**Background**

A farm machinery brand sells to fruit and field growers through its online shop. It wants an agricultural spraying drone that folds for transport. Growers now spray with tractors, which cannot enter wet ground or steep orchards. The drone arrives on a pallet and the grower sets it up alone. Returns of this size are expensive, so transport must not shake anything loose and worn or broken units must be replaceable on the farm.

**Goals**

- Carry 100 litres of spray and put out at least 35 litres a minute.
- Stay up for at least 4 minutes on one battery, starting with a full tank.
- Weigh no more than 85 kg empty, with battery.
- Fold by hand, without tools, to stand on a trailer deck 1.5 m square.
- Refuse to start while an arm is not locked.
- Have its filler rim no higher than 0.9 m, with a clear mouth of at least 140 mm for a gloved hand.
- Let the grower change a speed controller with hand tools, without soldering.

**Constraints**

- Volume: 10,000 a year.
- Battery: the brand's existing 52 V, 41 Ah pack. It weighs 14.7 kg, its body measures 314 x 176 mm in plan and it drops in from above.
- Landing: 3 g with a full tank.
- Environment: sun, dust, crop chemicals and daily hosing down.
- Cost: at most 7,000 dollars ex works with battery, for a shop price near 15,000.
- Maker: a die-casting and plastics moulding works. It cannot lay up composites, and its moulding presses reach 150 MPa.

The designer's answer:

## What a full tank asks of the rotors

The spray weighs 100 kg and I budget 77 kg for the aircraft. That makes 177 kg, or 1,736 N: 217 N for each of eight rotors.

I estimate 14 N m a rotor at 1,700 rpm. The controllers then draw 8 x 62 A x 52 V = 25.8 kW, and the 2.13 kWh pack lasts 5.0 minutes. Hover power rises as the propeller shrinks: at 1.2 m the time falls to 5.0 x 1.2 / 1.575 = 3.8 minutes, which fails. The propellers are therefore 1,575 mm across.

The motor gives 14 N m continuously and 24 at peak. Peak thrust is 217 x 24 / 14 = 372 N a rotor, or 744 N an arm. That sizes the arms.

## Layout choices

| Choice | Taken | Rejected, and why |
|---|---|---|
| Rotors | four coaxial pairs | Eight arms with these propellers: 5.9 m span, twice the hinges. Four single rotors: about 28 N m a motor |
| Arm hinge | upright axis | Level axis: folding up, the latch would carry the arm's whole lift; folding down, the motors would hang 0.1 m off the floor |
| Tank | between the legs, below and behind the frame | On top of the frame: 100 litres on the same 484 x 472 mm footprint puts the filler near 1.17 m |
| Blades | moulded, hollow | Carbon lay-up: the maker cannot do it, and 160,000 blades a year would break the cost |
| Pump drive | magnets through a closed can | Shaft seal: a wearing part in crop chemicals |

The front stubs are 15 mm longer than a square layout needs. The lower blades then pass the front legs by about 20 mm.

## Arms that fold but do not bend

At full thrust the hinge sees 744 N x 0.51 m = 379 N m. With an upright axis, two 20 mm pins take this as a couple. In flight the lock holds little but the rotors' twist: 24 N m with one rotor of a pair stopped and the other at its peak. Its lever presses the arm's tail 64 mm off the hinge axis, so it carries about 380 N. It rests 5 degrees past centre, where load presses it shut, and a catch holds its handle. A Hall switch reads a magnet in that handle, and the flight board blocks the start until all four are home.

The pins are separate, so the cables run between them. The same fork, root and lever serve all four arms, turned over on two of them.

I estimate 130 MPa in the hinge fork at full thrust. A380 yields at 160, a factor of 1.2, which is too close for a casting that holds an arm in flight. The fork is therefore cast in AlSi10MnMg and hardened to T6. That yields at 210 or more: 210 / 130 = 1.6. Fatigue has still to be worked out.

The carbon tubes are 49.7 x 45 mm (Z = 3,950 mm3). The worst place is the rear stub at its socket's mouth: 744 N x 937 mm / 3,950 = 176 MPa. The tubes' supplier must guarantee 1.5 times that. At the frame's corner the moment is 745 N m. Over bolt rows 46 mm apart, that is 8.1 kN in each lower M6 before prying, so these screws are class 10.9.

## Rotors

Each motor drives directly, on two 6004 bearings. The hollow shaft clamps bearings and bell between its head and a nut, so it takes thrust both ways; the lower motor hangs inverted. Blades swing on 10 mm shoulder bolts between two plates and fold 90 degrees each way.

## Tank, pumps and mist

The tank hangs on four 100 kg load cells. Tank and liquid weigh about 107 kg. Their centre is 330 mm behind the front cross tube, and the tubes are 536 mm apart. At 3 g each rear cell therefore carries 107 x 3 x 330 / 536 / 2 = 99 kg, right at its rating. The tank's neck is behind the battery, with the rim at 778 mm and a 162 mm mouth.

Each pump's motor gives 0.15 N m at 9,000 rpm, or 141 W; 20 litres a minute at 2 bar puts 67 W into the water, so the pump must be 47% efficient, which is still to be measured. Four 80 mm discs make the mist. At 8.75 litres a minute each, the motor's 63 W holds sqrt(63 / (0.146 x 0.04²)) = 520 rad/s, about 5,000 rpm. At low flow they reach 15,000. Full flow therefore means coarser drops.

The booms fold forward against the front legs. A sprung sleeve locks them open.

## Landing gear

A foot takes 1,302 N at 3 g. The leg's splay puts it 87 mm outside the front tee, so the 31.75 x 1.6 mm tube sees 1,302 x 87 / 1,088 = 104 MPa. I estimate 160 MPa at the worst place, the rear leg above its tee, against a yield of 240. That needs T6. The bends stretch the outer fibre by 31.75 / 144 = 22%, so the tube is bent as T4 and aged afterwards.

## Materials and processes at 10,000 a year

| Pieces | Material | Process | What it asks of the shape |
|---|---|---|---|
| Frames, hinges except the arms' forks, motor bases, bells and mounts, leg sockets, tees | aluminium A380 | die casting | draft, slides for sockets, stock on turned seats |
| Hinge forks | aluminium AlSi10MnMg-T6 | die casting under vacuum, then hardening | the same; bores are finished after hardening |
| Blades | PPS-GF40 | injection moulding, bonded | two open skins that meet on the camber line |
| Side beams, cross tubes, clamp spacers | aluminium 6061-T6 | sawn stock | constant section |
| Clamp plates; busbars | aluminium 6061-T6; copper | blanking | flat, 4.76 mm |
| Skids | aluminium 6061-T6 | tube bending | one 72 mm radius |
| Shafts, hinge pins | stainless 420 | turning | one chucking |
| Nose, chin and rear covers | ASA | injection moulding | notches lean where the tool shuts off |
| Cradles, guides, boom shells | PA6-GF30 | injection moulding | even walls |
| Pump housings, tee | PP-GF30 | injection moulding | side cores for the ports |
| Tank | HDPE | rotomoulding | even 3 mm wall in deep corners; threaded rings welded on |
| Cap gasket, corner seals, cable bushes | EPDM | die cutting | flat sheet |

I buy the motors' active parts, bearings, carbon tubes, pump and atomizer motors, valves, flow meter, radars, radio and load cells.

## Power and hoses

Four busbars feed the arms. Each arm draws 124 A in hover through a pair of 25 mm² wires, which run through stub, hinge and tube and split for two controllers. Supply, signal and motor leads all plug into one sealed socket on each controller. Boards and payload have their own fuses. Hoses run from each pump through the flow meter to a valve, and on to two atomizers.

## Assembly and service

1. Join the two frames by the side beams; fit stubs, forks and arms.
2. Fit battery socket, busbars and boards, and pull in the arms' cables.
3. Close the motor mounts with the motors.
4. Build the tank into the landing gear and bolt that under the frame.
5. Fit booms, covers, propellers, cap and battery.

To change a controller, the grower unplugs the arm's pair, undoes the fairing's four screws, lifts the cradle off the tube and undoes the controller's own four.

## Check against the brief

- **100 litres:** to be tested. I estimate 100.9 litres brim-full, so there is almost no spare room; if the first tanks hold less, the mould must be deepened.
- **35 litres a minute:** to be tested. The meter is rated for 2 x 20, but the hoses use most of the pumps' 2 bar. If the flow falls short, they must be wider.
- **4 minutes:** to be tested; 5.0 by the sum above, on the pack's full nominal charge.
- **85 kg empty:** not shown. 77 kg is a budget; the pieces' masses must be added up.
- **1.5 m deck:** met by the airframe and motors, about 1.27 x 1.16 m. Missed by the blades: as they trail after folding, they reach about 2.5 m across. They must be turned in and strapped to the fairings, which is still to be tried. The box must hold a 12 mm strap for each rotor's blades, which passes the fairings' slots. Nothing latches the folded arms, so it must also hold four longer straps that tie each arm to the nearest leg; these are still to be tried too.
- **Folding without tools:** met; thumb catches and levers free the arms, sleeves the booms.
- **No start unlocked:** missed in one case. The switches read the levers, and a lever's spring can shut it while its arm is folded. The arm itself needs a switch too. Its place beside the arm's tail, its magnet and its lead to the flight board have still to be worked out.
- **Filler:** met, 778 mm high against 900 and 162 mm clear against 140.
- **Controller change:** met; plugs and screws only.
- **3 g landing:** to be tested; estimated factor 1.5 in the skids with all four feet down. Landing on one skid has still to be worked out. The rear load cells have nothing to spare and must be rated higher.
- **Battery:** not shown. It drops between guides 336 mm apart, but the model's pack has grooves and shoulders for them. The brand must confirm these, or the guides must change.
- **Sun, dust, chemicals and hosing:** to be tested. Controllers are sealed; the nose is sealed from above and drained.
- **Cost:** not costed. Moulded blades and shared arm castings serve it. Quotes must be added up against the 7,000 dollars.
- **Set-up alone:** not shown. Without its battery the drone is budgeted at about 62 kg, so the pallet needs a ramp.
- **Transport:** to be tested. Lock nuts or thread locker hold the screws, but no packing is drawn yet.
- **Repair on the farm:** missed for pumps, valves, load cells, flow meter, lamp, rear radar and lock switches, whose leads end in shared plugs. Each needs a plug of its own. The lock switches are also glued into the stubs and need a clip instead.

Trade-offs, some still open:

- Hover with a full tank uses all of the motors' continuous torque, so their heat on a hot day must be worked out.
- The hinge forks need a vacuum in the die and a furnace afterwards. Bars cut from the first forks must show a yield of at least 1.5 x 130 = 195 MPa.
- The rear sockets' lower screws are tightened to about 8.5 kN, little more than the 8.1 kN above, so that joint may open slightly at full thrust. They must be tightened to 1.5 x 8.1 = 12 kN, which an M6 of class 10.9 bears, on wider seats in the castings; the pressure there and the prying have still to be worked out.
- The 20 mm between blades and legs needs a flight test; if it is too little, the front stubs must grow.
- The lower blade skins need the presses' full 150 MPa; more gates or thicker skins must bring that down.

To the buyer: the model that follows doesn't yet have the tighter socket screws on wider seats, the arms' own switches, the stronger rear load cells, the separate plugs, the lock switches' clips or the straps. No drone should be released before all are in and the straps have been tried.

design.py (build123d, millimetres) builds the pieces and their assembly, and ends with product, the parts list, where each made piece names the folder of its shop programs. Part 1 of 4:

FILE: design.py
"""Coaxial spraying drone: four folding arms, eight rotors, a 100 litre tank and four atomizers. x is to its right, y forward."""
import functools
import math

from build123d import *


# Airframe
ROTOR_XY, ARM_Z, ARM_REACH = 824, 700, 510  # rotor axis from the middle; height of the arms; hinge to rotor axis
FRONT_SWEEP, REAR_SWEEP, ARM_FOLD, ROTOR_LEAN = 40, -52, 138, 5
FRONT_EXTRA = 15  # added to the front stubs, so that the lower blades clear the legs
TUBE_D, TUBE_WALL, SOCKET_D, BOND = 50, 2.5, 58, 0.3  # carbon tubes, their sockets, and the glue gap that is ground off the diameter
RIVET_D, RIVET_HOLE, LEAD_IN = 4.8, 4.9, 0.5  # two rivets clock each tube joint and back up its glue
ROTOR_POSE = {"front right": (90, 58), "front left": (142, 97), "rear right": (149, 116), "rear left": (68, 17)}  # upper, lower
SHRINK_FIT, BEARING_FIT = 0.08, 0.03  # interference on the diameter; the bearings go in with retaining compound
WALL_R, RIB_R, SEAT_R = 1.2, 0.8, 0.4  # inside corners of mouldings: between walls, at ribs and posts, and where a seal or a mate sits
SHUT_OFF, EDGE_BREAK = 3.5, 0.4  # the lean of a notch where cavity and core meet; the chamfer on a cut edge

# Motor, from the face of its mount
MOUNT_HALF, MOUNT_SOCKET = 50, (-112, -56)
MOTOR_BOLTS = [(x, y) for x in (-43, 43) for y in (-25, 25)]
BASE_D, BASE_FLOOR, BASE_RIM = 168, 3.5, 14
STATOR_D, STATOR_BORE, STATOR_Z, STATOR_H = 155, 125, 24, 16
SHAFT_D, BEARING_D, BEARING_W, BEARING_Z = 20, 42, 12, (4, 28)  # 6004 bearings
RING_D, RING_SEAT, BELL_Z, BELL_TOP, HUB_TOP = 170, 164, 49, 52, 55.5
BELL_CONE_R, BELL_CONE_H = 40, 3  # the bell thickens toward its hub, which takes the propeller's rocking moment
FAN_D, FAN_VANES, CLAMP_Z = 178, 30, 68
LEAD_R, LEAD_Z = 42, 22  # the stator's bullet sockets
PILOT_D = 18  # the shaft's end centres the propeller

# Propeller
PROP_R, PIVOT_R, PIVOT_D, EYE_R, BLADE_FOLD = 787.5, 45, 10, 19, 90
PLATE_T, SPACER_H, SPACER_W, WASHER_T = 4.76, 15.875, 12.7, 1
CLAMP_SCREWS = [(x, y) for x in (-19, 19) for y in (-25, 25)]
EYE_H, BLADE_WASHER = SPACER_H - 2 * WASHER_T, (2 * EYE_R - 1, PIVOT_D + 0.3, WASHER_T)
# Radius, leading edge, trailing edge, thickness, pitch angle, rise: 177 kg hover at about 1700 rpm and 14 N m a rotor
CAMBER, BLADE_SKIN, SHANK_SKIN, HOLLOW_END = 0.025, 1.7, 2.6, 700
BLADE_ROWS = [(80, 18, -18, 13, 0, 0), (105, 19, -22, 13, 5, 0), (135, 24, -40, 13, 13, 1), (175, 30, -67, 13, 17, 3), (230, 32, -71, 12.5, 16, 5),
              (320, 33, -63, 11.5, 12.5, 8), (420, 31, -55, 10, 10, 11), (520, 27, -48, 8.5, 8, 15), (620, 22, -42, 7, 6.5, 19), (700, 17, -36, 5.4, 5.5, 23),
              (755, 11, -31, 3.6, 5, 26), (PROP_R, -2, -24, 2, 4.5, 28)]

# Speed controllers, from the rotor axis: x outward along the arm, z sideways from the tube
ESC_X, ESC_Y, ESC_Z, ESC_L, ESC_W, ESC_H = -194, 28.5, 28, 160, 56, 33
ESC_BOARD, ESC_BOARD_Z, BOARD_T, ESC_SCREWS = (151, 49), 18.4, 1.6, [(x, y) for x in (-70, 70) for y in (-19, 19)]
CRADLE_SCREWS = [(x, y) for x in (-246, -150) for y in (-30, 30)]

# Arm hinge, from its axis: x outward along the arm, y the side that it folds to
TRUNNION_D, BUSH_D, ROOT_HALF, WEB_IN, BOSS_IN = 20, 23, 29, 23, 17
CHEEK_IN, CHEEK_FLOOR, CHEEK_OUT = 30.4, 36.8, 50
ROOT_SOCKET, FORK_SOCKET, FORK_BACK = (105, 40), (-207, -147), -140  # sockets: mouth, floor
LOCK_AT, LOCK_NOSE, LOCK_LINE, OVER_CENTRE, LOCK_SWING, LOCK_PIN = (-132, -42), 28, 45, 5, 62.5, 6
CHEEK_R, STOP_D, TAIL_HALF, TAIL_WALL = 24, 6.4, 24, (25, 32)
ROOT_RIVET, FORK_RIVET, MOUNT_RIVET, STUB_RIVET = 75, -170, -88, 45

# Centre frame
FRAME_HALF, FRAME_FLOOR, FRAME_WALL, FRAME_DRAFT = 34, 3.5, 5.2, 1
FRONT_WALL, REAR_WALL = 298 + FRONT_EXTRA, 491  # from the hinge to the frame's corner
SOCKET_BOLTS = [(x, y) for y in (-23, 23) for x in (-29, 29)]  # they carry the arm's whole bending, and are tightened to 9 N m
SOCKET_WASHER, SOCKET_NUT = (11, 6.4, 1.6), (6, 14.2, 6)  # ISO 7092: outside, bore, thickness; DIN 6923: thread, flange, height
BEAM_X, BEAM_W, BEAM_H, BEAM_WALL, BEAM_ENDS, SLEEVE = 190, 38.1, 57.15, 2, (2, 254), 62
BEAM_BOLT_X, BEAM_BOLT_Y = 200, (18, 204)
POSTS, POST_H = [(x * s, y) for x, y in ((105, 242), (116, 352)) for s in (1, -1)], 70  # carry the nose covers
NOSE_BOARD, NOSE_BOARD_AT, NOSE_BOARD_SCREWS = (88, 52), (46, 372), [(x, y) for x in (-39, 39) for y in (-21, 21)]
FEED_GROMMETS, GROMMET_D = [(97, 368, 667.75), (97, 368, 651.2)], 12  # in the frame's floor and in the chin
BUSBAR_Y, BUSBAR_X, BUSBAR_Z = (270, 287, 304, 321), 44, 682
RADIO_Y, RADIO_Z, RADIO_HALF, RADIO_SCREWS = (302, 358), 650, 35, [(-62, 312), (62, 312)]  # in the chin
DRAINS = [(s * x, y) for x, y in ((180, 305), (125, 290), (110, 385)) for s in (1, -1)]
TOWER_Y, TOWER_Z, TOWER_H, TOWER_D, ANTENNA_AT = 332, 795, 180, 124, (166, 252)
BATTERY_Y, BATTERY_SEAT, BATTERY_CATCH, GUIDE_RIBS = 126, 738, 790, (-40, 40)

# Landing gear
LEG_D, LEG_WALL, LEG_BEND, SKID_Z, SKID_RISE, CROSS_D, CROSS_WALL = 31.75, 1.6, 72, 20.4, 38, 28.575, 3.175
LEG_SPLAY, FRONT_RAKE, REAR_RAKE = 13, 11, -30
FRONT_TEE, REAR_TEE = (274, 300, 391), (294, -236, 303)
FRONT_CELL_X, REAR_CELL_X, CLAMP_HALF, CELL_T, INSERT_T = 127, 93, 19, 10, 3
CELL_HALF, CELL_SCREWS, SADDLE_SCREWS = 29, [(0, -22.5), (0, 22.5)], [(x, y) for x in (-22, 22) for y in (-20.5, 20.5)]
LAMP, REAR_RADAR = (80, 40, 26, 50, -6), (56, 40, 24, 34, 56)  # wide, high, deep, below the tube, out from it

# Tank and pumps
TANK_WALL, TANK_HALF, TANK_TOP, BELLY_TOP = 3, 242, 750, 516
TANK_RIBS, TANK_RIB_H, TANK_TICKS = (-104, 0, 104), 10, (473, 494, 519, 565, 611, 653, 695)  # a tick for each 5 litres from 65 to 95
TANK_FRONT, TANK_REAR = FRONT_TEE[1] - CLAMP_HALF - CELL_T - INSERT_T, REAR_TEE[1] + CLAMP_HALF + CELL_T + INSERT_T
NECK_Y, NECK_D, NECK_TOP = -212, 180, 778
PUMP_Y, PUMP_Z, SUMP_REAR, OUTLET_D, OUTLET_END, SPIGOT_D = -135, 88, -70, 46, -98, 37.4
NECK_RING, OUTLET_RING, RING_FOOT = (NECK_D, 3, 22), (OUTLET_D, 1.5, 22), 2.8  # thread, pitch, length
UNION_RING, UNION_GLAND = (37, 2), (40.6, 2.8)  # O-ring bore and cord; its recess round the spigot
UNION_CLIP = (42, 35.6, 1.6)  # a ring in each spigot's groove, which the collar draws home: outside, bore, thickness
METER_Y, METER_Z, METER_EAR, HUB_Z, HUB_EAR = -262, 392, 34, 252, (45, 43)
BRACKET_X, BRACKET_Z, VALVE_AT = 92, 156, (196, -284, 303)
PORT_D, PORT_L, PORT_CONE, PASSAGE_D, ORIFICE_D = 7.6, 10, 12, 10.5, 6  # a hose tail's bore and length, its cone, the way behind it, and a valve's outlet
HUB_BOARD, HUB_SCREWS = (122, 54), [(x, y) for x in (-55, 55) for y in (-3, 21)]
HUB_PLUGS, HUB_PLUG_Y = {"Feed": (-10.5, 8), "Right side": (-38, 20), "Left side": (38, 20), "Centre": (9, 10)}, -18  # place and pins
HUB_PEGS = [(x + s * (0.75 * pins - 3.65), HUB_PLUG_Y - 4.32) for x, pins in HUB_PLUGS.values() for s in (1, -1)]  # Micro-Fit 3.0 headers

# Booms, from their hinge
BOOM_PIN, BOOM_FLANGE, BOOM_SWEEP, BOOM_FOLD, BOOM_D, SLEEVE_TRAVEL = 95, 36, -31, 124.5, 25, 20
BOOM_BORE, BOOM_TUBE, OUTER_NOZZLE, INNER_NOZZLE = 22, (60, 445), (635, -28), (316, -140)


# ---------------------------------------------------------------- features

CUT = Mode.SUBTRACT
XY = Plane.XY


def tan(angle):
    return math.tan(math.radians(angle))


def polar(r, angle):
    return r * math.cos(math.radians(angle)), r * math.sin(math.radians(angle))


def facing(origin, way, x=None):
    """A work plane at origin whose z points that way."""
    way = Vector(way).normalized()
    x = Vector(x or ((0, 1, 0) if abs(way.X) > 0.9 else (1, 0, 0)))
    return Plane(Vector(origin), x_dir=x - way * x.dot(way), z_dir=way)


ALONG_X = facing((0, 0, 0), (1, 0, 0))  # sketches in y and z
SIDE = Plane.XZ  # sketches in x and z, depth toward -y


def rect(x0, x1, y0, y1, r=0):
    return [(x0, y0, r), (x1, y0, r), (x1, y1, r), (x0, y1, r)]


def both_sides(half, axis=1):
    """An outline from its half, mirrored in y (or in x, for axis 0)."""
    return [*half, *(tuple(-v if k == axis else v for k, v in enumerate(p)) for p in reversed(half) if p[axis])]


def outline(corners, inset=0):
    """A closed wire through corners (x, y) or (x, y, radius), moved inward by inset."""
    points = [Vector(c[0], c[1]) for c in corners]
    sense = math.copysign(1, sum(a.cross(b).Z for a, b in zip(points, points[1:] + points[:1])))
    turns = []
    for k, corner in enumerate(corners):
        before, after = (points[k] - points[k - 1]).normalized(), (points[(k + 1) % len(points)] - points[k]).normalized()
        bend = math.atan2(before.cross(after).Z, before.dot(after))
        left = Vector(0, 0, 1).cross(before + after).normalized()
        p = points[k] + left * (sense * inset / math.cos(bend / 2))
        if len(corner) < 3 or not corner[2]:
            turns.append((p,))
            continue
        r = max(corner[2] - inset * sense * math.copysign(1, bend), 0.2)
        reach = r * abs(math.tan(bend / 2))
        turns.append((p - before * reach, p + left * math.copysign(r / math.cos(bend / 2) - r, bend), p + after * reach))
    edges = []
    for turn, following in zip(turns, turns[1:] + turns[:1]):
        if len(turn) == 3:
            edges.append(Edge.make_three_point_arc(*turn))
        if (following[0] - turn[-1]).length > 1e-6:
            edges.append(Edge.make_line(turn[-1], following[0]))
    return Wire(edges)


def pad(corners, z0, z1, draft=0, at=XY, mode=Mode.ADD, inset=0, lean=(0, 0)):
    """Extrudes an outline from z0 to z1; it narrows by the draft on the way, and drifts sideways by lean for each mm."""
    start = at * (Pos(0, 0, z0) * Face(outline(corners, inset)))
    if not draft and not any(lean):
        return extrude(start, abs(z1 - z0), dir=at.z_dir * math.copysign(1, z1 - z0), mode=mode)
    end = at * (Pos(lean[0] * (z1 - z0), lean[1] * (z1 - z0), z1) * Face(outline(corners, inset + abs(z1 - z0) * tan(draft))))
    return loft([start, end], ruled=True, mode=mode)


def parted(corners, low, high, draft=1.5, mid=0, **more):
    """An outline drafted both ways from the parting plane at mid."""
    pad(corners, mid, high, draft, **more)
    pad(corners, mid, low, draft, **more)


def edges_at(shape, z, axis=Axis.Z):
    """The edges that lie flat at that height."""
    return shape.edges().filter_by(lambda edge: all(abs((edge @ t).dot(axis.direction) - z) < 1e-4 for t in (0, 0.5, 1)))


def pocket(corners, mouth, floor, draft, inset):
    """Cuts a drafted pocket whose floor runs into its walls with a radius."""
    room = pad(corners, mouth, floor, draft, mode=Mode.PRIVATE, inset=inset).solid()
    add(room.fillet(WALL_R, edges_at(room, floor)), mode=CUT)


def eased(corners, radius):
    """The outline with no corner tighter than radius."""
    return [(x, y, max([radius, *r])) for x, y, *r in corners]


def turned(profile, at=XY, mode=Mode.ADD):
    """Revolves a profile of (radius, z) corners about the plane's z axis."""
    return revolve(at * (Rot(0, 0, 37) * (Plane.XZ * Face(outline(profile)))), Axis(at.origin, at.z_dir), mode=mode)


def bosses(places, d, z0, z1, draft=0, at=XY, mode=Mode.ADD):
    """Round bosses, or holes, d across at z0 and narrowing by the draft toward z1."""
    h, tip = abs(z1 - z0), d / 2 - abs(z1 - z0) * tan(draft)
    planes = [facing(at.from_local_coords((x, y, z0)), at.z_dir * (z1 - z0), at.x_dir * 4 + at.y_dir * 3) for x, y in places]
    add([Solid.make_cone(d / 2, tip, h, p) if draft else Solid.make_cylinder(d / 2, h, p) for p in planes], mode=mode)


def boss(d, z0, z1, draft=0, at=XY, mode=Mode.ADD):
    bosses([(0, 0)], d, z0, z1, draft, at, mode)


def ring_of(count, r, start=0):
    return [polar(r, start + 360 * k / count) for k in range(count)]


def around(feature, count, start=0, mode=Mode.ADD):
    """A circular pattern about z."""
    add([Rot(0, 0, start + 360 * k / count) * feature for k in range(count)], mode=mode)


PITCH = {3: 0.5, 4: 0.7, 5: 0.8, 6: 1, 8: 1.25, 10: 1.5}


def hole(at, along, d, depth, kind="drill", thread=0, chamfer=0):
    """A machined hole: "drill", "ream", or "tap" with its length of thread."""
    return dict(at=Vector(at), along=Vector(along).normalized(), d=d, depth=depth, kind=kind, thread=thread, chamfer=chamfer)


def drill_size(h):
    return round({"tap": h["d"] - PITCH.get(h["d"], 0) + 0.01, "ream": h["d"] - (0.2 if h["d"] <= 13 else 0.5)}.get(h["kind"], h["d"]), 1)


def drill(holes, crossing=True):
    """Cuts machined holes, with the drill's point; threads stand at their major diameter."""
    tools = []
    for h in holes:
        r, core, depth = h["d"] / 2, drill_size(h) / 2, h["depth"]
        full = {"tap": h["thread"], "ream": depth - 1}.get(h["kind"])
        wall = [(r, 0), (r, full), (core, full), (core, depth)] if full else [(r, 0), (r, depth)]
        if h["chamfer"]:
            wall[:1] = [(r + h["chamfer"], 0), (r, h["chamfer"])]
        tools.append(turned([(0, 0), *wall, (0, depth + core / tan(59))], facing(h["at"], h["along"]), Mode.PRIVATE))
    for tool in tools if crossing else [tools]:
        add(tool, mode=CUT)


def faceted(faces, inset=0, radius=0):
    """The convex body behind faces (a point, its outward normal), each mirrored in x, moved in by inset, with rounded edges."""
    solid = Solid.make_box(3000, 3000, 3000, Plane((-1500, -1500, -1000)))
    for point, normal in faces:
        for side in (1, -1) if normal[0] else (1,):
            way = Vector(side * normal[0], *normal[1:]).normalized()
            solid = solid.split(Plane(Vector(side * point[0], *point[1:]) - way * (radius or inset), z_dir=way), Keep.BOTTOM)
    return solid.offset_3d([], radius - inset, kind=Kind.ARC) if radius else solid


def make_tube(d, bore, length):
    with BuildPart() as tube:
        with BuildSketch():
            Circle(d / 2)
            Circle(bore / 2, mode=CUT)
        extrude(amount=length)
    return tube.part


def wells(places, d, mouth, floor, hole_d, within=None, wall=2.2, at=XY, on=None):
    """Hollow screw posts, d wide inside at the floor and widening to the mouth; the screw bears on the floor. Their roots blend into the piece that they stand on."""
    way = math.copysign(1, floor - mouth)
    with BuildPart(mode=Mode.PRIVATE) as posts:
        bosses(places, d + 2 * wall, floor + way * wall, mouth, -1, at)
    add(posts.part & within if within else posts.part)
    if on:
        fillet(on.edges(Select.NEW), RIB_R)
    bosses(places, d, floor, mouth - way, -1, at, CUT)
    bosses(places, hole_d, floor + way * wall, floor, -2, at, CUT)


def make_board(size, screws, pegs=()):
    with BuildPart() as board:
        pad(rect(-size[0] / 2, size[0] / 2, -size[1] / 2, size[1] / 2, 3), 0, BOARD_T)
        bosses(screws, 3.2, 0, BOARD_T, mode=CUT)
        if pegs:
            bosses(pegs, 3, 0, BOARD_T, mode=CUT)
    return board.part


# ---------------------------------------------------------------- standard parts

HEADS = {"ISO4762": {3: (5.5, 3, 2.5), 4: (7, 4, 3), 5: (8.5, 5, 4), 6: (10, 6, 5)}, "ISO7380": {3: (5.7, 1.65, 2), 4: (7.6, 2.2, 2.5), 5: (9.5, 2.75, 3), 6: (10.5, 3.3, 4), 10: (17.5, 5.5, 6)},
         "ISO7380-2": {6: (13.6, 3.3, 4)}, "TAPPING": {2.9: (5.5, 2.4, 2), 3.5: (6.6, 2.9, 2.5)}}  # head diameter, height, recess
NUTS = {5: (8, 4.7, 6.2), 6: (10, 5.2, 7), 8: (13, 6.8, 9), 10: (16, 8.4, 11.4)}  # across flats, hexagon, overall


def hexagon(flats):
    return ring_of(6, flats / math.sqrt(3))


def make_screw(standard, d, length):
    head, high, recess = HEADS[standard][d]
    crown = [(head / 2, 0.9 * high), (0.45 * head, high)] if standard == "ISO4762" else [(head / 2, 0.3 * high), (0.3 * head, high)]
    tip = (0.1 * d, 0.8 * d) if standard == "TAPPING" else (0.4 * d, 0.1 * d)
    with BuildPart() as screw:
        turned([(0, -length), (tip[0], -length), (d / 2, tip[1] - length), (d / 2, 0), (head / 2, 0), *crown, (0, high)])
        pad(hexagon(recess), high, 0.45 * high, mode=CUT)
    return screw.part


def make_shoulder_screw(d, shoulder, thread_length):
    """With a low head; its thread is one size under the shoulder."""
    r, tip = d / 2, -shoulder - thread_length
    with BuildPart() as screw:
        turned([(0, tip), (r - 1, tip), (r - 1, -shoulder), (r, -shoulder), (r, 0), (1.6 * r, 0), (1.6 * r, r - 1), (0, r - 1)])
        pad(hexagon(r), r - 1, 0.5, mode=CUT)
    return screw.part


def make_nut(d):
    flats, high, top = NUTS[d]
    with BuildPart() as nut:
        pad(hexagon(flats), 0, high)
        boss(0.93 * flats, high, top, 15)
        boss(d, 0, top, mode=CUT)
    return nut.part


def make_flange_nut(d, flange, high):
    with BuildPart() as nut:
        pad(hexagon(NUTS[d][0]), 0, high, at=XY.rotated((0, 0, 30)))
        turned([(0, 0), (flange / 2, 0), (flange / 2, 1.1), (d / 2, 2.6), (0, 2.6)])
        boss(d, 0, high, mode=CUT)
    return nut.part


def make_set_screw(d, length):
    with BuildPart() as screw:
        turned([(0, -length), (0.4 * d, -length), (d / 2, 0.1 * d - length), (d / 2, 0), (0, 0)])
        pad(hexagon(d / 2), 0, -0.6 * d, mode=CUT)
    return screw.part


def make_rivet(grip):
    with BuildPart() as rivet:
        r = RIVET_D / 2
        turned([(0, -grip - 3), (r, -grip - 3), (r + 1, -grip - 1.5), (r + 0.9, -grip - 0.3), (r, -grip - 0.1), (r, 0), (2 * r, 0.2), (2 * r, 0.6), (r, 1.7), (0, 1.7)])
        boss(2.9, 1.7, 0.7, mode=CUT)
    return rivet.part


def make_o_ring(bore, cord):
    with BuildPart() as ring:
        Torus((bore + cord) / 2, cord / 2)
    return ring.part


# ---------------------------------------------------------------- motor and propeller

GUARD_H = 24


def make_motor_base(cast=False):
    stock, top = 0.5 * cast, STATOR_Z + STATOR_H
    seat, bore, low, high = (STATOR_BORE + SHRINK_FIT) / 2, (BEARING_D - BEARING_FIT) / 2 - stock, BEARING_Z[0] + BEARING_W, BEARING_Z[1]
    with BuildPart() as base:
        mouth = lambda z, way: [(bore, z)] if cast else [(bore, z + way * LEAD_IN), (bore + LEAD_IN, z)][::way]
        turned([*mouth(0, 1), (BASE_D / 2, 0), (BASE_D / 2 - 0.4, BASE_RIM), (BASE_D / 2 - 2.4, BASE_RIM), (BASE_D / 2 - 3, BASE_FLOOR, 1),
                (seat + 2.2, BASE_FLOOR, 1), (seat + 1.5, STATOR_Z + stock), (seat + 1.6 * stock, STATOR_Z + stock), *([(seat + 0.6 * stock, top)] if cast else [(seat, top - 0.5), (seat - 0.5, top)]),
                (seat - 1.8, top), (seat - 2.8, BASE_FLOOR, 1), (25, BASE_FLOOR, 1), (24, top), *mouth(top, -1), (bore - stock, high + stock), (18.3, high + stock), (17.8, low - stock), (bore - stock, low - stock)])
        around(pad(rect(23.5, seat - 1.5, -1.6, 1.6), BASE_FLOOR - 1, 18, 2, mode=Mode.PRIVATE), 6)  # ribs
        around(pad(rect(68, 78, -13, 13, 4), 0, BASE_FLOOR + 1, -4, mode=Mode.PRIVATE), 12, mode=CUT)  # air inlets
        bosses(ring_of(2, LEAD_R, 90), 28, 0, BASE_FLOOR + 1, -4, mode=CUT)
        bosses(MOTOR_BOLTS, 6.6, 0, BASE_FLOOR + 1, -4, mode=CUT)
        guard = [Pos(0, 0, z) * Face(outline(rect(-half, half, MOUNT_W + gap, MOUNT_W + 3.4 - gap, 0.8))) for z, half, gap in ((0, 25, 0), (-0.45 * GUARD_H, 11, 0.25), (-GUARD_H, 5, 0.55))]
        loft(guard, ruled=True)  # a tongue on the side of the leads; with the pegs it locates the motor on its mount
        bosses([(x, y) for x in (-16.5, 16.5) for y in (-52.6, 52.6)], 6, 0, -2, 10)
    return base.part


def make_stator():
    with BuildPart() as stator:
        inner, outer, top = STATOR_BORE / 2, STATOR_D / 2, STATOR_Z + STATOR_H
        turned([(inner, STATOR_Z), (66, STATOR_Z), (66, STATOR_Z - 5), (75.5, STATOR_Z - 5), (75.5, STATOR_Z), (outer, STATOR_Z),
                (outer, top), (75.5, top), (75.5, top + 5), (66, top + 5), (66, top), (inner, top)])
        around(pad(rect(67, outer + 1, -1, 1), STATOR_Z - 6, top + 6, mode=Mode.PRIVATE), 36, mode=CUT)  # slots
        lead = XY.rotated((0, 0, 90))
        pad(rect(LEAD_R - 4, 66.5, -11, 11), top + 1, top + 4.5, at=lead)  # sleeved phase leads
        pad(rect(LEAD_R - 4, LEAD_R + 4, -11, 11), LEAD_Z, top + 1, at=lead)
    return stator.part


def make_magnet_ring():
    with BuildPart() as ring:
        gap = STATOR_D / 2 + 0.7
        turned([(RING_SEAT / 2, 18), (RING_D / 2, 18), (RING_D / 2, BELL_Z), (RING_SEAT / 2, BELL_Z), (RING_SEAT / 2, 41), (gap, 41), (gap, 23), (RING_SEAT / 2, 23)])
    return ring.part


BELL_BORE = SHAFT_D + 0.01
BELL_HOLES = [hole((x, y, CLAMP_Z), (0, 0, -1), 5, 15, "tap", 12) for x, y in CLAMP_SCREWS]


def make_rotor_bell(cast=False):
    stock, nose = 0.5 * cast, BEARING_Z[1] + BEARING_W
    seat, bore, r = (RING_SEAT + SHRINK_FIT) / 2, BELL_BORE / 2 - stock, FAN_D / 2
    rim = [(r + stock / 2, BELL_Z - stock), (r + 0.8 * stock, BELL_TOP)] if cast else [(r - EDGE_BREAK, BELL_Z), (r, BELL_Z + EDGE_BREAK), (r, BELL_TOP - EDGE_BREAK), (r - EDGE_BREAK, BELL_TOP)]
    with BuildPart() as bell:
        turned([*([(bore, nose - stock)] if cast else [(bore, nose + LEAD_IN), (bore + LEAD_IN, nose)]), (13, nose - stock), (14.5, BELL_Z - BELL_CONE_H, 3), (BELL_CONE_R, BELL_Z, 10),
                (seat - 2.5, BELL_Z, 0.8), (seat - 2.2, 44), *([(seat + stock, 44)] if cast else [(seat - 0.5, 44), (seat, 44.5)]),
                (seat + 1.5 * stock, BELL_Z - stock), *rim, (15, BELL_TOP, 1), (14.5, HUB_TOP), (bore - stock, HUB_TOP)])
        bosses(CLAMP_SCREWS, 11.5, BELL_TOP - 1, CLAMP_Z, 1.5)
        bosses(CLAMP_SCREWS, 3.8, CLAMP_Z, BELL_TOP + 1.2, 1.5, mode=CUT)
        around(pad(rect(14, 56, -1.6, 1.6), BELL_TOP - 1, HUB_TOP - 0.5, 3, mode=Mode.PRIVATE), 6, 30)  # ribs
        around(pad(rect(59, 76, -11, 11, 5), BELL_TOP, BELL_Z - 1, -4, mode=Mode.PRIVATE), 12, 15, CUT)  # air outlets
        bosses(ring_of(2, math.hypot(*MOTOR_BOLTS[0])), 16, BELL_TOP, BELL_Z - 1, -4, mode=CUT)  # a key or socket reaches the motor's bolts here
        if not cast:
            drill(BELL_HOLES)
    return bell.part


SHAFT_END, SHAFT_THREAD = CLAMP_Z + 7, (HUB_TOP - 1, 64)
SHAFT_PROFILE = [(PILOT_D / 2 - 1, SHAFT_END), (PILOT_D / 2 - 0.02, SHAFT_END - 1), (PILOT_D / 2 - 0.02, SHAFT_THREAD[1]), (SHAFT_D / 2, SHAFT_THREAD[1] - 1),
                 (SHAFT_D / 2, BEARING_Z[0]), (12.5, BEARING_Z[0]), (12.5, 1)]
SHAFT_HOLES = [hole((PILOT_D / 2, 0, CLAMP_Z + 1), (-1, 0, 0), 4, PILOT_D + 2)]  # a pin holds the shaft while its nut is tightened
BEARING_SPACER = (25, SHAFT_D + 0.5, BEARING_Z[1] - BEARING_Z[0] - BEARING_W - 0.04)  # shorter than the outer rings stand apart, which takes up the bearings' play


def make_motor_shaft():
    with BuildPart() as shaft:
        turned([*SHAFT_PROFILE, (6.5, 1), (6.5, SHAFT_END)])
        drill(SHAFT_HOLES)
    return shaft.part


def make_shaft_nut():
    with BuildPart() as nut:
        turned([(SHAFT_D / 2, 0), (13, 0), (16, 1.2), (16, 6), (SHAFT_D / 2, 6)])
        around(pad(rect(14, 17, -2, 2), 0, 6, mode=Mode.PRIVATE), 4, mode=CUT)
    return nut.part


FAN_DISC_R, FAN_RING_Z, FAN_WALL = 86, 58.5, 1.8
FAN_THROAT = [(FAN_DISC_R + 0.8, FAN_RING_Z + 2.4), (FAN_DISC_R, CLAMP_Z - FAN_WALL)]


def make_fan_cover():
    with BuildPart() as cover:
        under, outer_r = CLAMP_Z - FAN_WALL, WALL_R + FAN_WALL
        turned([(17, 60.2), (56, 60.2, outer_r), (59, under, WALL_R), (FAN_DISC_R, under), (FAN_DISC_R - 0.2, CLAMP_Z), (57.8, CLAMP_Z, outer_r), (54.8, 62, WALL_R), (17, 62)])
        rim = turned([(70, 50), (FAN_D / 2 - 0.6, 50), (FAN_D / 2 - 0.4, FAN_RING_Z + 1), *FAN_THROAT, (70, CLAMP_Z - 1)], mode=Mode.PRIVATE)
        around(rim & pad(rect(77, 95, -1.1, 1.1), CLAMP_Z - 1, BELL_TOP, 1, mode=Mode.PRIVATE), FAN_VANES)
        turned([(FAN_DISC_R + 0.9, FAN_RING_Z), (FAN_D / 2, FAN_RING_Z), (FAN_D / 2, FAN_RING_Z + 2.4), FAN_THROAT[0]])
        bosses(CLAMP_SCREWS, 11.6, 60.2, 63, -1, mode=CUT)
    return cover.part


PLATE_OUTLINE = both_sides([(PIVOT_R + 19, 13, 12), (25, 34, 12), (-25, 34, 12), (-PIVOT_R - 19, 13, 12)])
PLATE_HOLES = [((0, 0), PILOT_D - 1), ((PIVOT_R, 0), 10.2), ((-PIVOT_R, 0), 10.2), *((p, 5.5) for p in CLAMP_SCREWS)]
PLATE_BORE = [hole((0, 0, PLATE_T), (0, 0, -1), PILOT_D, PLATE_T + 3, "ream")]


def make_clamp_plate():
    with BuildPart() as plate:
        pad(PLATE_OUTLINE, 0, PLATE_T)
        for place, d in PLATE_HOLES:
            bosses([place], d, 0, PLATE_T, mode=CUT)
        drill(PLATE_BORE)
    return plate.part


SPACER_HALF = PIVOT_R - EYE_R  # its ends stop the folded blades
SPACER_HOLES = [hole((x, 0, SPACER_H), (0, 0, -1), 5.5, SPACER_H + 2) for x, y in CLAMP_SCREWS if y > 0]


def make_clamp_spacer():
    with BuildPart() as spacer:
        pad(rect(-SPACER_HALF, SPACER_HALF, -SPACER_W / 2, SPACER_W / 2), 0, SPACER_H)
        drill(SPACER_HOLES)
    return spacer.part


def blade_stations():
    """The rows, and a faired one between each two."""
    beyond = lambda a, b, c: tuple(3 * p - 3 * q + r for p, q, r in zip(a, b, c))
    rows, stations = [beyond(*BLADE_ROWS[:3]), *BLADE_ROWS, beyond(*BLADE_ROWS[:-4:-1])], BLADE_ROWS[:1]
    for four in zip(rows, rows[1:], rows[2:], rows[3:]):
        stations += [tuple((9 * (b + c) - a - d) / 16 for a, b, c, d in zip(*four)), four[2]]
    return stations


def blade_line(row, hand, side, skin=0, span=(0, 1)):
    """Across the chord at one row: the blade's upper face (side 1), its lower face (-1) or its camber line (0), less a skin."""
    r, lead, trail, thick, angle, rise = row
    chord, wing, points = lead - trail, min(angle / 13, 1) if r < 150 else 1, []
    for share in (0, 0.03, 0.12, 0.3, 0.5, 0.7, 0.88, 0.97, 1):
        u = span[0] + share * (span[1] - span[0])
        y = lead - u * chord
        half = 0.5 - skin + (thick - 1) / 2 * (wing * 2.6 * math.sqrt(u) * (1 - u) + (1 - wing) * (4 * u * (1 - u)) ** 0.4) if side else 0
        points.append(Vector(r - PIVOT_R, hand * y, rise + y * tan(angle) + wing * 4 * CAMBER * chord * u * (1 - u) + side * half))
    return Edge.make_spline(points, parameters=[0, 0.08, 0.19, 0.36, 0.53, 0.7, 0.86, 0.95, 1])


def aerofoil(row, hand):
    upper, lower = (blade_line(row, hand, side) for side in (1, -1))
    return Wire([upper, Edge.make_line(upper @ 1, lower @ 1), lower, Edge.make_line(lower @ 0, upper @ 0)])


EYE = [(-EYE_R, -EYE_R, 15), (35.2, -EYE_R, 0.8), (35.2, EYE_R, 0.8), (-EYE_R, EYE_R, 15)]


@functools.cache
def blade_outside(hand):
    with BuildPart() as blade:
        loft([Face(aerofoil(row, hand)) for row in blade_stations()])
        parted(EYE, -EYE_H / 2, EYE_H / 2, 1)
        for side in (1, -1):
            boss(PIVOT_D + 0.2, 0, side * EYE_H, -0.6, mode=CUT)
    return blade.part


def blade_hollow(hand, side):
    """One skin's half of the cell from the eye to near the tip; the nose stays solid, which keeps the mass forward"""
    with BuildPart() as eye:
        floor = side * (EYE_H / 2 - SHANK_SKIN)
        pad(eased(EYE, 5), -side, floor, 1.5, inset=3)
        boss(PIVOT_D + 7.5, -side, side * EYE_H, -1.5, mode=CUT)
        pad(rect(-EYE_R, 0, -1.5, 1.5), -side, side * EYE_H, -1.5, mode=CUT)
        fillet(eye.edges().filter_by(lambda edge: abs((edge % 0.5).Z) > 0.9).filter_by_position(Axis.Y, -2, 2), WALL_R)
        fillet(edges_at(eye, floor), RIB_R)
    with BuildPart() as hollow:
        sections = []
        for row in blade_stations():
            skin = SHANK_SKIN if row[0] < 150 else BLADE_SKIN
            line = blade_line(row, hand, side, skin, (0.1, max(1 - 1.1 * skin / row[3], 0.62)))
            nose, tail = line @ 0, line @ 1
            rim = Wire.make_polygon([tail, tail + (0, -hand, -12 * side), nose + (0, hand, -12 * side), nose], close=False)
            sections.append(Face(Wire([line, *rim.edges()])))
        loft(sections)
        split(bisect_by=facing((HOLLOW_END - PIVOT_R, 0, 0), (-1, 0, -0.1 * side)))
        extrude(sections[0], 5, dir=(-1, 0, 0))
        add(eye.part)
    return hollow.part


@functools.cache
def blade_seam(hand):
    """All that lies under the camber lines, where the two skins meet."""
    with BuildPart() as under:
        sections = []
        for row in blade_stations():
            line = blade_line(row, hand, 0, span=(-0.2, 1.2))
            nose, tail = line @ 0, line @ 1
            rim = Wire.make_polygon([tail, *((tail.X, hand * y, z) for y, z in ((-140, tail.Z), (-140, -90), (100, -90), (100, nose.Z))), nose], close=False)
            sections.append(Face(Wire([line, *rim.edges()])))
        loft(sections)
        extrude(sections[0], 120, dir=(-1, 0, 0))
        extrude(sections[-1], 60, dir=(1, 0, 0))
    return under.part


def make_blade(hand, side):
    """The upper (side 1) or lower skin; bonded, they make a tube that is stiff in twist. hand 1 turns anticlockwise from above."""
    outside, hollow, under = blade_outside(hand), blade_hollow(hand, side), blade_seam(hand)
    with BuildPart() as skin:
        add(outside)
        add(hollow, mode=CUT)
        add(under, mode=CUT if side > 0 else Mode.INTERSECT)
    return skin.part


# ---------------------------------------------------------------- arm: hinge, lock, motor mount, speed controllers

def socket_core(mouth, floor, end, way=TUBE_D - 6):
    """The cored bore of a tube socket along x, and the cable way on from its floor to end."""
    out = math.copysign(1, mouth - floor)
    boss(TUBE_D - 0.6, mouth, floor, 0.7, ALONG_X, CUT)
    boss(way, floor + out, end, 1.5, ALONG_X, CUT)


def rivet_seats(x, r=SOCKET_D / 2 - 0.5):
    """On both sides of a socket along x, where bending leaves it at rest."""
    return [facing((x, s * r, 0), (0, s, 0)) for s in (1, -1)]


def rivet_holes(seats):
    return [hole(seat.origin, -seat.z_dir, RIVET_HOLE, 7) for seat in seats]


def socket_holes(mouth, floor, rivet):
    return [hole((mouth, 0, 0), (floor - mouth, 0, 0), TUBE_D, abs(floor - mouth), chamfer=LEAD_IN), *rivet_holes(rivet_seats(rivet))]


def make_arm_tube(length, first, last):
    """With rivet holes so far from its ends. A glass outer ply keeps the carbon off the aluminium"""
    with BuildPart() as tube:
        add(make_tube(TUBE_D - BOND, TUBE_D - 2 * TUBE_WALL, length))
        bosses([(0, first), (0, length - last)], RIVET_HOLE, -TUBE_D, TUBE_D, at=ALONG_X, mode=CUT)
    return tube.part


def make_stub_tube(wall):
    return make_arm_tube(wall + FORK_SOCKET[1] - 0.5, STUB_RIVET - 0.5, FORK_SOCKET[1] - FORK_RIVET)


NOSE_R = 2.5
TAIL_FACE = Vector(*LOCK_AT) + Vector(*polar(polar(LOCK_NOSE - NOSE_R, OVER_CENTRE)[0] + NOSE_R, LOCK_LINE))  # where the lever's nose presses the tail
ROOT_HOLES = [*socket_holes(*ROOT_SOCKET, ROOT_RIVET), *(hole((0, 0, s * ROOT_HALF), (0, 0, -s), BUSH_D, ROOT_HALF - BOSS_IN + 3, "ream", chamfer=LEAD_IN) for s in (1, -1))]
TOWARD_Y = facing((0, 0, 0), (0, 1, 0))
ROOT_GAP = (-78, 35)


def root_gaps(reach=70):
    """The room between the root's two webs, less the bosses of the bushes: on the side that the arm folds to, and on the other."""
    slab = lambda half, way: pad(rect(*ROOT_GAP, -half, half, 3), 0, way * reach, -0.8, TOWARD_Y, Mode.PRIVATE)
    eye = pad(both_sides([(15.8, 0), (15.4, 15.6, 13.5), (-15.4, 15.6, 13.5), (-15.8, 0)]), -ROOT_HALF, ROOT_HALF, mode=Mode.PRIVATE)
    near, far = (slab(WEB_IN, way) - (eye - pad(rect(-80, 50, -BOSS_IN, BOSS_IN), -way, way * reach, -1, TOWARD_Y, Mode.PRIVATE)) for way in (1, -1))
    return near + pad(rect(-130, ROOT_GAP[0] + 6, -WEB_IN - 0.5, WEB_IN + 0.5), -19.5, reach, -0.8, TOWARD_Y, Mode.PRIVATE), far


def make_arm_root(cast=False):
    with BuildPart() as root:
        tip, heel = TAIL_FACE + Vector(-6, 6), TAIL_FACE + Vector(3.5, -3.5)
        parted([(38.5, -17, 2), (38.5, 17, 2), (16, 22, 30), (-96, TAIL_HALF, 2), (-113, TAIL_HALF, 4), (tip.X, tip.Y, 2), (heel.X, heel.Y, 1), (16, -22, 30)], -ROOT_HALF, ROOT_HALF, 1)
        turned([(0, 33), (27.5, 33), (SOCKET_D / 2 - 0.5, 42), (SOCKET_D / 2 - 0.5, ROOT_SOCKET[0] - 2), (SOCKET_D / 2 - 1.5, ROOT_SOCKET[0]), (0, ROOT_SOCKET[0])], ALONG_X)
        stop = (CHEEK_R - CHEEK_IN * tan(1.5) + STOP_D / 2 - 0.1) / math.sin(math.radians(ARM_FOLD))
        for side in (1, -1):
            bosses([(stop, 0)], STOP_D, side * 27, side * 36, 2)  # meets the cheek when folded
            boss(BUSH_D - 2, side * (BOSS_IN - 1), side * 30, -2, mode=CUT)
        for gap in root_gaps():
            add(gap, mode=CUT)
        socket_core(*ROOT_SOCKET, ROOT_GAP[1] - 2)
        if not cast:
            drill(ROOT_HOLES)
    return root.part


PIN_HEAD, PIN_SEAT, KEEPER_X = 25, CHEEK_OUT - 2, -17.2
# Two set screws in the fork's wall take up the lock's play and set its squeeze
TAKE_UP_X, TAKE_UP_Z, TAKE_UP_L = -104, 26, 16
TAKE_UPS = [facing((TAKE_UP_X, TAIL_WALL[1] - TAKE_UP_Z * tan(1.5), s * TAKE_UP_Z), (0, 1, s * tan(1.5))) for s in (1, -1)]
FORK_HOLES = [*socket_holes(*FORK_SOCKET, FORK_RIVET), hole((0, 0, PIN_SEAT), (0, 0, -1), TRUNNION_D, 2 * PIN_SEAT + 3, "ream", chamfer=LEAD_IN),
              *(hole((*LOCK_AT, s * 40), (0, 0, -s), LOCK_PIN - 0.03, 13, "ream") for s in (1, -1)),
              *(hole((KEEPER_X, 0, s * CHEEK_OUT), (0, 0, -s), 6, 25, "tap", 23) for s in (1, -1)), *(hole(seat.origin, -seat.z_dir, 6, 11, "tap", 9) for seat in TAKE_UPS)]


def fork_gap(reach=55, mode=CUT):
    """The room between the cheeks; a wall stays beside the tail, and runs out into the cheeks in two haunches."""
    mouth = both_sides([(40, CHEEK_IN, 1), (-88, CHEEK_IN, 22)])
    return [pad(corners, start, reach, -0.8, SIDE, mode) for corners, start in (
        (mouth, -34), (rect(FORK_BACK + 0.5, -55, -CHEEK_IN, CHEEK_IN, 2), -TAIL_WALL[0]), (rect(-160, -130, -CHEEK_IN - 0.2, CHEEK_IN + 0.2, 1), 31))]


def make_hinge_fork(cast=False):
    with BuildPart() as fork:
        plan = [(CHEEK_R, -CHEEK_R, 23), (CHEEK_R, CHEEK_R, 23), (-34, CHEEK_R, 30), (-62, TAIL_WALL[1], 30), (-146.8, TAIL_WALL[1], 6), (-146.8, -52, 10), (-122, -52, 10), (-98, -34, 20)]
        parted(plan, -CHEEK_OUT, CHEEK_OUT)
        turned([(0, FORK_BACK), (31.5, FORK_BACK), (31.5, -150), (SOCKET_D / 2 - 0.5, -163), (SOCKET_D / 2 - 0.5, FORK_SOCKET[0]), (0, FORK_SOCKET[0])], ALONG_X)
        for side in (1, -1):
            floor = side * (CHEEK_FLOOR - 1)
            pad(plan, side * CHEEK_OUT, side * CHEEK_FLOOR, 3, mode=CUT, inset=5.8)
            boss(30.4, floor, side * CHEEK_OUT, 3)
            pad(rect(-143, 20, -3.3, 3.3), floor, side * CHEEK_OUT, 4)
            bosses([(KEEPER_X, 0)], 13, floor, side * CHEEK_OUT, 4)
            bosses([LOCK_AT], 15, floor, side * 40, 4)
            boss(TRUNNION_D - 2, side * 29, side * CHEEK_OUT, -2, mode=CUT)
            boss(PIN_HEAD + 0.4, side * PIN_SEAT, side * CHEEK_OUT, -3, mode=CUT)
            bosses([(KEEPER_X, 0)], 3.2, side * 29, side * CHEEK_OUT, -1.8, mode=CUT)
        fork_gap()
        socket_core(*FORK_SOCKET, FORK_BACK + 2)
        if not cast:
            drill(FORK_HOLES)
    return fork.part


BUSH_FLANGE, BUSH_Z = 30, (ROOT_HALF - 10, ROOT_HALF, ROOT_HALF + 1.5)  # ISO 3547 flanged bush 20 x 23 x 11.5


def make_hinge_bush():
    with BuildPart() as bush:
        (low, shoulder, top), bore, r = BUSH_Z, TRUNNION_D / 2, BUSH_D / 2 + 0.02
        turned([(bore, low), (r - 0.3, low), (r, low + 0.8), (r, shoulder), (BUSH_FLANGE / 2, shoulder), (BUSH_FLANGE / 2, top), (bore, top, 1.2)])
    return bush.part


# From the nose: lead-in, journal, the seat that is pressed into the cheek, and the head
PIN_PROFILE = [(TRUNNION_D / 2 - 1, BOSS_IN), (TRUNNION_D / 2 - 0.02, BOSS_IN + 2), (TRUNNION_D / 2 - 0.02, CHEEK_IN + 0.3), (TRUNNION_D / 2 + 0.015, CHEEK_IN + 1),
               (TRUNNION_D / 2 + 0.015, PIN_SEAT), (PIN_HEAD / 2, PIN_SEAT), (PIN_HEAD / 2, CHEEK_OUT)]
PIN_BORE = 13


def make_hinge_pin():
    with BuildPart() as pin:
        turned([(PIN_BORE / 2, BOSS_IN), *PIN_PROFILE, (PIN_BORE / 2, CHEEK_OUT)])
    return pin.part


LEVER_TOP, LEVER_LOW, LEVER_REST, MAGNET_X = 19, -30.4, -LOCK_AT[1] - SOCKET_D / 2 + 0.5, -59
LEVER_HOLES = [hole((0, 0, LEVER_TOP), (0, 0, -1), LOCK_PIN + 0.1, LEVER_TOP - LEVER_LOW + 3, "ream"), hole((MAGNET_X, LEVER_REST, 0), (0, -1, 0), 6.1, 6)]


def make_lock_lever(cast=False):
    """Its nose squeezes the arm's tail against the set screws and comes to rest past centre, so that load presses the handle shut."""
    with BuildPart() as lever:
        rest = LEVER_REST
        for z in (LEVER_TOP, LEVER_LOW):
            boss(13, 0, z, 1)
        parted([(5.2, -2.8), (LOCK_NOSE, -2.8, NOSE_R), (LOCK_NOSE, 2.8, NOSE_R), (5.2, 2.8)], -22, 22, 1, at=XY.rotated((0, 0, LOCK_LINE - OVER_CENTRE)))
        parted([(-4, -2), (-4, 2), (-22, 2, 10), (-52, rest, 6), (-68, rest, 6), (-88, 8, 1), (-88, 4, 1), (-67, rest - 4, 4), (-53, rest - 4, 4), (-23, -2, 10)], -LEVER_TOP, LEVER_TOP, 1.2)
        for z in (LEVER_TOP, LEVER_LOW):
            boss(4.4, 0, z, -1, mode=CUT)
        if not cast:
            drill(LEVER_HOLES)
    return lever.part


CATCH_HALF, CATCH_ROOT, CATCH_LIFT = 6, (-14, 26.5), 8


def make_lock_catch():
    """A collar on the stub with a springy hook: the lever's handle snaps under it, and a thumb lifts it."""
    with BuildPart() as catch:
        parted([(0, 25.3), (-38.2, 25.3, 1), (-38.2, 16.5), (-40, 16.5, 1), (-54, 25, 1), (-52.8, 27, 1), (-40.8, 19.8, 0.6), (-40.8, 27.8, 3), (0, 27.8)], -CATCH_HALF, CATCH_HALF, 0.6)
        for side in (1, -1):
            boss(TUBE_D + 5, 0, side * CATCH_HALF, 0.6)
            boss(TUBE_D - BOND + 0.1, 0, side * CATCH_HALF, -0.6, mode=CUT)
    return catch.part


SPRING_WIRE, SPRING_R, SPRING_PITCH, SPRING_Z, SPRING_LEGS, SPRING_WAYS = 1, 4.4, 1.1, 20, (20, 20), (41 - OVER_CENTRE, 121.6)
SPRING_COILS, SPRING_PRELOAD = 7, 40  # whole turns; degrees with the lever shut

SPRING_TURN = SPRING_COILS * 360 + 180 + SPRING_WAYS[1] - SPRING_WAYS[0]


def spring_legs():
    """Root and tip of the lock spring's two legs: on the lever's nose, and on the fork's back wall."""
    legs = []
    for way, length, side, z in zip(SPRING_WAYS, SPRING_LEGS, (90, -90), (SPRING_Z, SPRING_Z + SPRING_TURN / 360 * SPRING_PITCH)):
        root = Vector(*polar(SPRING_R, way + side), z)
        legs.append((root, root + Vector(*polar(length, way))))
    return legs


def make_lock_spring():
    with BuildPart() as spring:
        legs, r = spring_legs(), SPRING_WIRE / 2
        turned(rect(SPRING_R - r - 0.02, SPRING_R + r + 0.02, legs[0][0].Z - r - 0.02, legs[1][0].Z + r + 0.02))
        for root, tip in legs:
            boss(SPRING_WIRE, 0, (tip - root).length, at=facing(root, tip - root))
    return spring.part


SENSOR_X, SENSOR_Y, SENSOR_HALF = LOCK_AT[0] + MAGNET_X, TUBE_WALL - TUBE_D / 2 + 2.7, 9


def make_lock_sensor():
    """Inside the stub, under the magnet in the lever's handle: it switches only once the lever is past centre"""
    with BuildPart() as sensor:
        pad(rect(SENSOR_Y - 2.6, SENSOR_Y + 2.6, -3, 3, 1), SENSOR_X - SENSOR_HALF, SENSOR_X + SENSOR_HALF, at=ALONG_X)
    return sensor.part


def make_magnet():
    with BuildPart() as magnet:
        boss(6, 0, 3)
    return magnet.part


def make_dowel(d, length):
    with BuildPart() as dowel:
        turned([(0, 0), (0.4 * d, 0), (d / 2, 0.1 * d), (d / 2, length - 0.1 * d), (0.4 * d, length), (0, length)])
    return dowel.part


CABLE_BUSH = (TUBE_D - 2 * TUBE_WALL, 17, 10)  # outside, hole, thickness
STUB_BUSH_X, ARM_BUSH_X, ARM_SPLICE_X = -242, (95, 385), 430
CORNER_WALL = facing((0, 0, 0), (0, -tan(FRAME_DRAFT), 1))  # the frame's drafted corner, seen from the stub
STUB_SOCKET_H, STUB_LUG = 64, 20.5
STUB_RIVET_R = SOCKET_D / 2 + 3 - (STUB_RIVET - 3) * tan(3.2)
STUB_RIVETS = [facing((s * (STUB_RIVET_R + 0.1), 0, STUB_RIVET), (s, 0, 0)) for s in (1, -1)]
STUB_SOCKET_HOLES = [hole((0, 0, STUB_SOCKET_H), (0, 0, -1), TUBE_D, STUB_SOCKET_H + 2, chamfer=LEAD_IN), *rivet_holes(seat.offset(0.1) for seat in STUB_RIVETS)]


def make_stub_socket(cast=False):
    with BuildPart() as socket:
        pad(rect(-41, 41, -32, 32, 6), 0, 6.5, 3, CORNER_WALL)
        for x, y in SOCKET_BOLTS:
            pad(rect(20, math.hypot(x, y) + 6.5, -6.5, 6.5, 6), 1, STUB_LUG, 2.5, Plane(CORNER_WALL.location * Rot(0, 0, math.degrees(math.atan2(y, x)))))
        boss(SOCKET_D + 6, 3, STUB_SOCKET_H, 3.2)
        bosses(SOCKET_BOLTS, 6.3, 0, STUB_LUG + 1, -1.7, CORNER_WALL, CUT)
        boss(TUBE_D - 0.6, -2, STUB_SOCKET_H, 0.7, mode=CUT)
        if not cast:
            drill(STUB_SOCKET_HOLES)
    return socket.part


ROTOR_AXIS = Rot(0, -ROTOR_LEAN, 0)
MOUNT_HOLES, MOUNT_W = socket_holes(*MOUNT_SOCKET, MOUNT_RIVET), 59


def mount_slots(reach=-70, mode=CUT):
    """The controllers' wires enter beside the socket."""
    return [pad(rect(s * 36, s * 53, -42, 42, 6), -36, reach, -1, ALONG_X, mode) for s in (1, -1)]


def make_motor_mount(cast=False):
    with BuildPart() as mount:
        plan, far = both_sides([(55, MOUNT_W, 34), (-55, MOUNT_W, 14)]), MOUNT_HALF + 8
        parted(plan, -far, far, 0.8)
        parted(plan, -far, far, -0.8, inset=3.8, mode=CUT)
        drift = MOUNT_HALF * tan(ROTOR_LEAN)
        for r, draft, mode in ((6.6, 0.8, Mode.ADD), (3.3, -0.8, CUT)):  # the through bolts lean with the rotor axis
            for x, y in MOTOR_BOLTS:
                inner, outer, tip = x - math.copysign(drift + r, x), x + math.copysign(drift + min(r, 6.2), x), r - 0.3 if mode == CUT else 0
                parted([(inner, y - r, r - 0.3), (outer, y - r, tip), (outer, y + r, tip), (inner, y + r, r - 0.3)], -far, far, draft, mode=mode)
        for side in (1, -1):
            pad(rect(-80, 80, -80, 80), side * MOUNT_HALF, side * 80, at=Plane(ROTOR_AXIS), mode=CUT)
        boss(SOCKET_D - 1, -53, MOUNT_SOCKET[0], at=ALONG_X)
        socket_core(*MOUNT_SOCKET, -48, 35)
        mount_slots()
        if not cast:
            drill(MOUNT_HOLES)
    return mount.part


CRADLE_BACK, CRADLE_GAP = ESC_Z - 2.6, 0.4
CRADLE_OUTLINE = rect(-282, -116, -41, 41, 6)
ESC_POSTS = [(ESC_X + x, s * ESC_Y + y) for s in (1, -1) for x, y in ESC_SCREWS]


def make_esc_cradle():
    with BuildPart() as cradle:
        pad(CRADLE_OUTLINE, CRADLE_BACK, CRADLE_GAP, 0.8)
        pad(CRADLE_OUTLINE, CRADLE_BACK, CRADLE_GAP, -0.8, mode=CUT, inset=2.6)
        pad(rect(-287, -113, -58, 58, 6), CRADLE_BACK, ESC_Z, 2)
        bosses(CRADLE_SCREWS, 8, CRADLE_BACK, CRADLE_GAP, 0.6)
        fillet(edges_at(cradle, CRADLE_BACK).filter_by_position(Axis.X, -283, -115).filter_by_position(Axis.Y, -42, 42), WALL_R)
        bosses(CRADLE_SCREWS, 2.8, CRADLE_GAP, CRADLE_BACK, 0.5, mode=CUT)
        boss(TUBE_D - BOND, -290, -110, at=ALONG_X, mode=CUT)
        wells(ESC_POSTS, 6.6, CRADLE_BACK + 0.9, ESC_Z + ESC_BOARD_Z - 2, 3.3, wall=2, on=cradle)
    return cradle.part


def make_esc_fairing():
    """The other half of the clamp; its slotted fins take the blade straps."""
    with BuildPart() as fairing:
        skin = pad(CRADLE_OUTLINE, -CRADLE_GAP, -30, 10)
        pad(both_sides([(-140, 39), (-160, 59, 4), (-258, 59, 4), (-274, 39)]), -CRADLE_GAP, -3, 2)
        fillet(edges_at(fairing, -3).filter_by_position(Axis.Y, -42, 42), WALL_R)
        pocket(eased(CRADLE_OUTLINE, 9), -CRADLE_GAP, -27.7, 10, 2.4)
        for x in (-239, -219, -199, -179):
            for side in (1, -1):
                pad(rect(x - 7, x + 7, side * 45, side * 54, 2), -CRADLE_GAP, -4, -2, mode=CUT)
        wells(CRADLE_SCREWS, 7.4, -31, -3, 3.8, skin, 2.6)
        pad(both_sides([(-168, 5, 1), (-176, 12, 2), (-222, 12, 2), (-230, 5, 1)]), -29, -31, 20)
        boss(TUBE_D - BOND, -290, -110, at=ALONG_X, mode=CUT)
    return fairing.part


ESC_BOARD_TOP, ESC_SINK, ESC_SINK_Z = ESC_BOARD_Z + BOARD_T, (-8, 42), ESC_BOARD_Z + BOARD_T + 0.4
ESC_CASE_HOLES = [hole((x, y, ESC_BOARD_TOP), (0, 0, 1), 3, 9.5, "tap", 8) for x, y in ESC_SCREWS]
ESC_SEAL_T, ESC_SEAL_GAP, ESC_SEAL = 1.5, 1, rect(-ESC_L / 2 - 0.2, ESC_L / 2 + 0.2, -57.5, 57.5, 6)  # foam, free and squeezed
ESC_SEAL_HOLES = [(11 + 2 * RIB_R, x - ESC_X, y) for x, y in ESC_POSTS]
ESC_NOTCH, ESC_WINDOW = (both_sides([(half + (top - ESC_SEAL_GAP) * tan(SHUT_OFF), ESC_SEAL_GAP), (half, top, r)], 0) for half, top, r in ((12, 30.2, 3), (5, 24, 2)))


def esc_notches():
    """For the socket, and to let the LED light the lens"""
    return [pad(corners, s * (ESC_L / 2 - 4), s * ESC_L, at=ALONG_X, mode=Mode.PRIVATE) for corners, s in ((ESC_NOTCH, 1), (ESC_WINDOW, -1))]


def make_esc_case(cast=False):
    with BuildPart() as case:
        plan, wall = rect(-ESC_L / 2, ESC_L / 2, -ESC_W / 2, ESC_W / 2, 6), 2
        dip = lambda more: pad(rect(ESC_SINK[0] - more, ESC_SINK[1] + more, -40, 40), ESC_SINK_Z + wall - more, 40, -3, mode=Mode.PRIVATE)
        pad(plan, ESC_SEAL_GAP, ESC_H, 1.5)
        add(dip(0), mode=CUT)
        add([pad(rect(x - 1.1, x + 1.1, -26.8, 26.8), ESC_SINK_Z, ESC_H, 2, mode=Mode.PRIVATE) for x in range(ESC_SINK[0] + 5, ESC_SINK[1], 5)])
        add(pad(plan, 0, ESC_H - wall, 1.5, inset=wall, mode=Mode.PRIVATE) - dip(wall), mode=CUT)
        bosses(ESC_SCREWS, 5.6, ESC_BOARD_TOP, ESC_H - 1, -1.5)
        add(esc_notches(), mode=CUT)
        if not cast:
            drill(ESC_CASE_HOLES)
    return case.part


# The socket's contacts, y and z: supply and CAN on one side of the board, phases on the other
ESC_MOUTH, ESC_PADS_X = ESC_L / 2 + 1, 54
ESC_SUPPLY_PINS, ESC_PHASE_PINS = [(-5.6, 11), (5.6, 11), (-1.5, 6), (1.5, 6)], [(y, 24.5) for y in (-7.5, 0, 7.5)]


def make_esc_socket():
    with BuildPart() as socket:
        pad(ESC_NOTCH, ESC_MOUTH - 4, ESC_MOUTH, at=ALONG_X)
        pad(rect(-11.5, 11.5, 4, 29, 2), ESC_PADS_X + 5, ESC_MOUTH - 4, at=ALONG_X)
        pad(rect(-11, 11, ESC_BOARD_Z - 1.2, ESC_BOARD_TOP + 1.2), ESC_PADS_X - 4, ESC_PADS_X + 5, at=ALONG_X)
        pad(rect(-12, 12, ESC_BOARD_Z, ESC_BOARD_TOP), 0, ESC_BOARD[0] / 2, at=ALONG_X, mode=CUT)
        bosses(ESC_SUPPLY_PINS[:2] + ESC_PHASE_PINS, 6, ESC_MOUTH, ESC_MOUTH - 3.5, at=ALONG_X, mode=CUT)
        bosses(ESC_SUPPLY_PINS[2:], 2, ESC_MOUTH, ESC_MOUTH - 3.5, at=ALONG_X, mode=CUT)
    return socket.part


def make_soft_sheet(corners, thickness, holes=()):
    """A gasket, window or gap filler; each hole is a diameter and a place."""
    with BuildPart() as sheet:
        pad(corners, 0, thickness)
        for d, *at in holes:
            bosses([at], d, 0, thickness, mode=CUT)
    return sheet.part


PAD_OUTLINE, PAD_T = [(-6, -23), (42, -23), (42, 23), (-6, 23)], 0.5  # 5 W/mK, between the fins and the copper behind the transistors


def make_light_lens():
    with BuildPart() as lens:
        plan = [(0, -54, 2), (0, 54, 2), (-8, 54, 4), (-12, 30, 20), (-12, -30, 20), (-8, -54, 4)]
        pad(plan, 0, 30, 1)
        pocket(eased(plan, 3.6), 0, 28.4, 1, 1.6)
    return lens.part


# ---------------------------------------------------------------- centre frame, nose and battery

FRAME_TOP, FRAME_BOTTOM = ARM_Z + FRAME_HALF, ARM_Z - FRAME_HALF
DECK_Z = FRAME_BOTTOM + FRAME_FLOOR
NOSE_BOARD_Z, FRAME_NOSE = DECK_Z + 6, 412


def arm_place(side, front):
    """The hinge of an arm, with x outward along it. side: 1 right, -1 left."""
    sweep = FRONT_SWEEP if front else REAR_SWEEP
    return Pos(side * ROTOR_XY, ROTOR_XY if front else -ROTOR_XY, ARM_Z) * Rot(0, 0, sweep if side > 0 else 180 - sweep) * Pos(FRONT_EXTRA * front - ARM_REACH, 0, 0)


def stub_place(side, front):
    """Where the arm's axis leaves the frame: z outward, y up."""
    return arm_place(side, front) * Pos(-(FRONT_WALL if front else REAR_WALL), 0, 0) * ALONG_X.location


def leg_way(front):
    """Down the right leg."""
    down, forward = polar(1, FRONT_RAKE if front else REAR_RAKE)
    return Vector(tan(LEG_SPLAY), forward, -down).normalized()


def leg_point(front, z):
    tee, way = Vector(FRONT_TEE if front else REAR_TEE), leg_way(front)
    return tee + way * ((z - tee.Z) / way.Z)
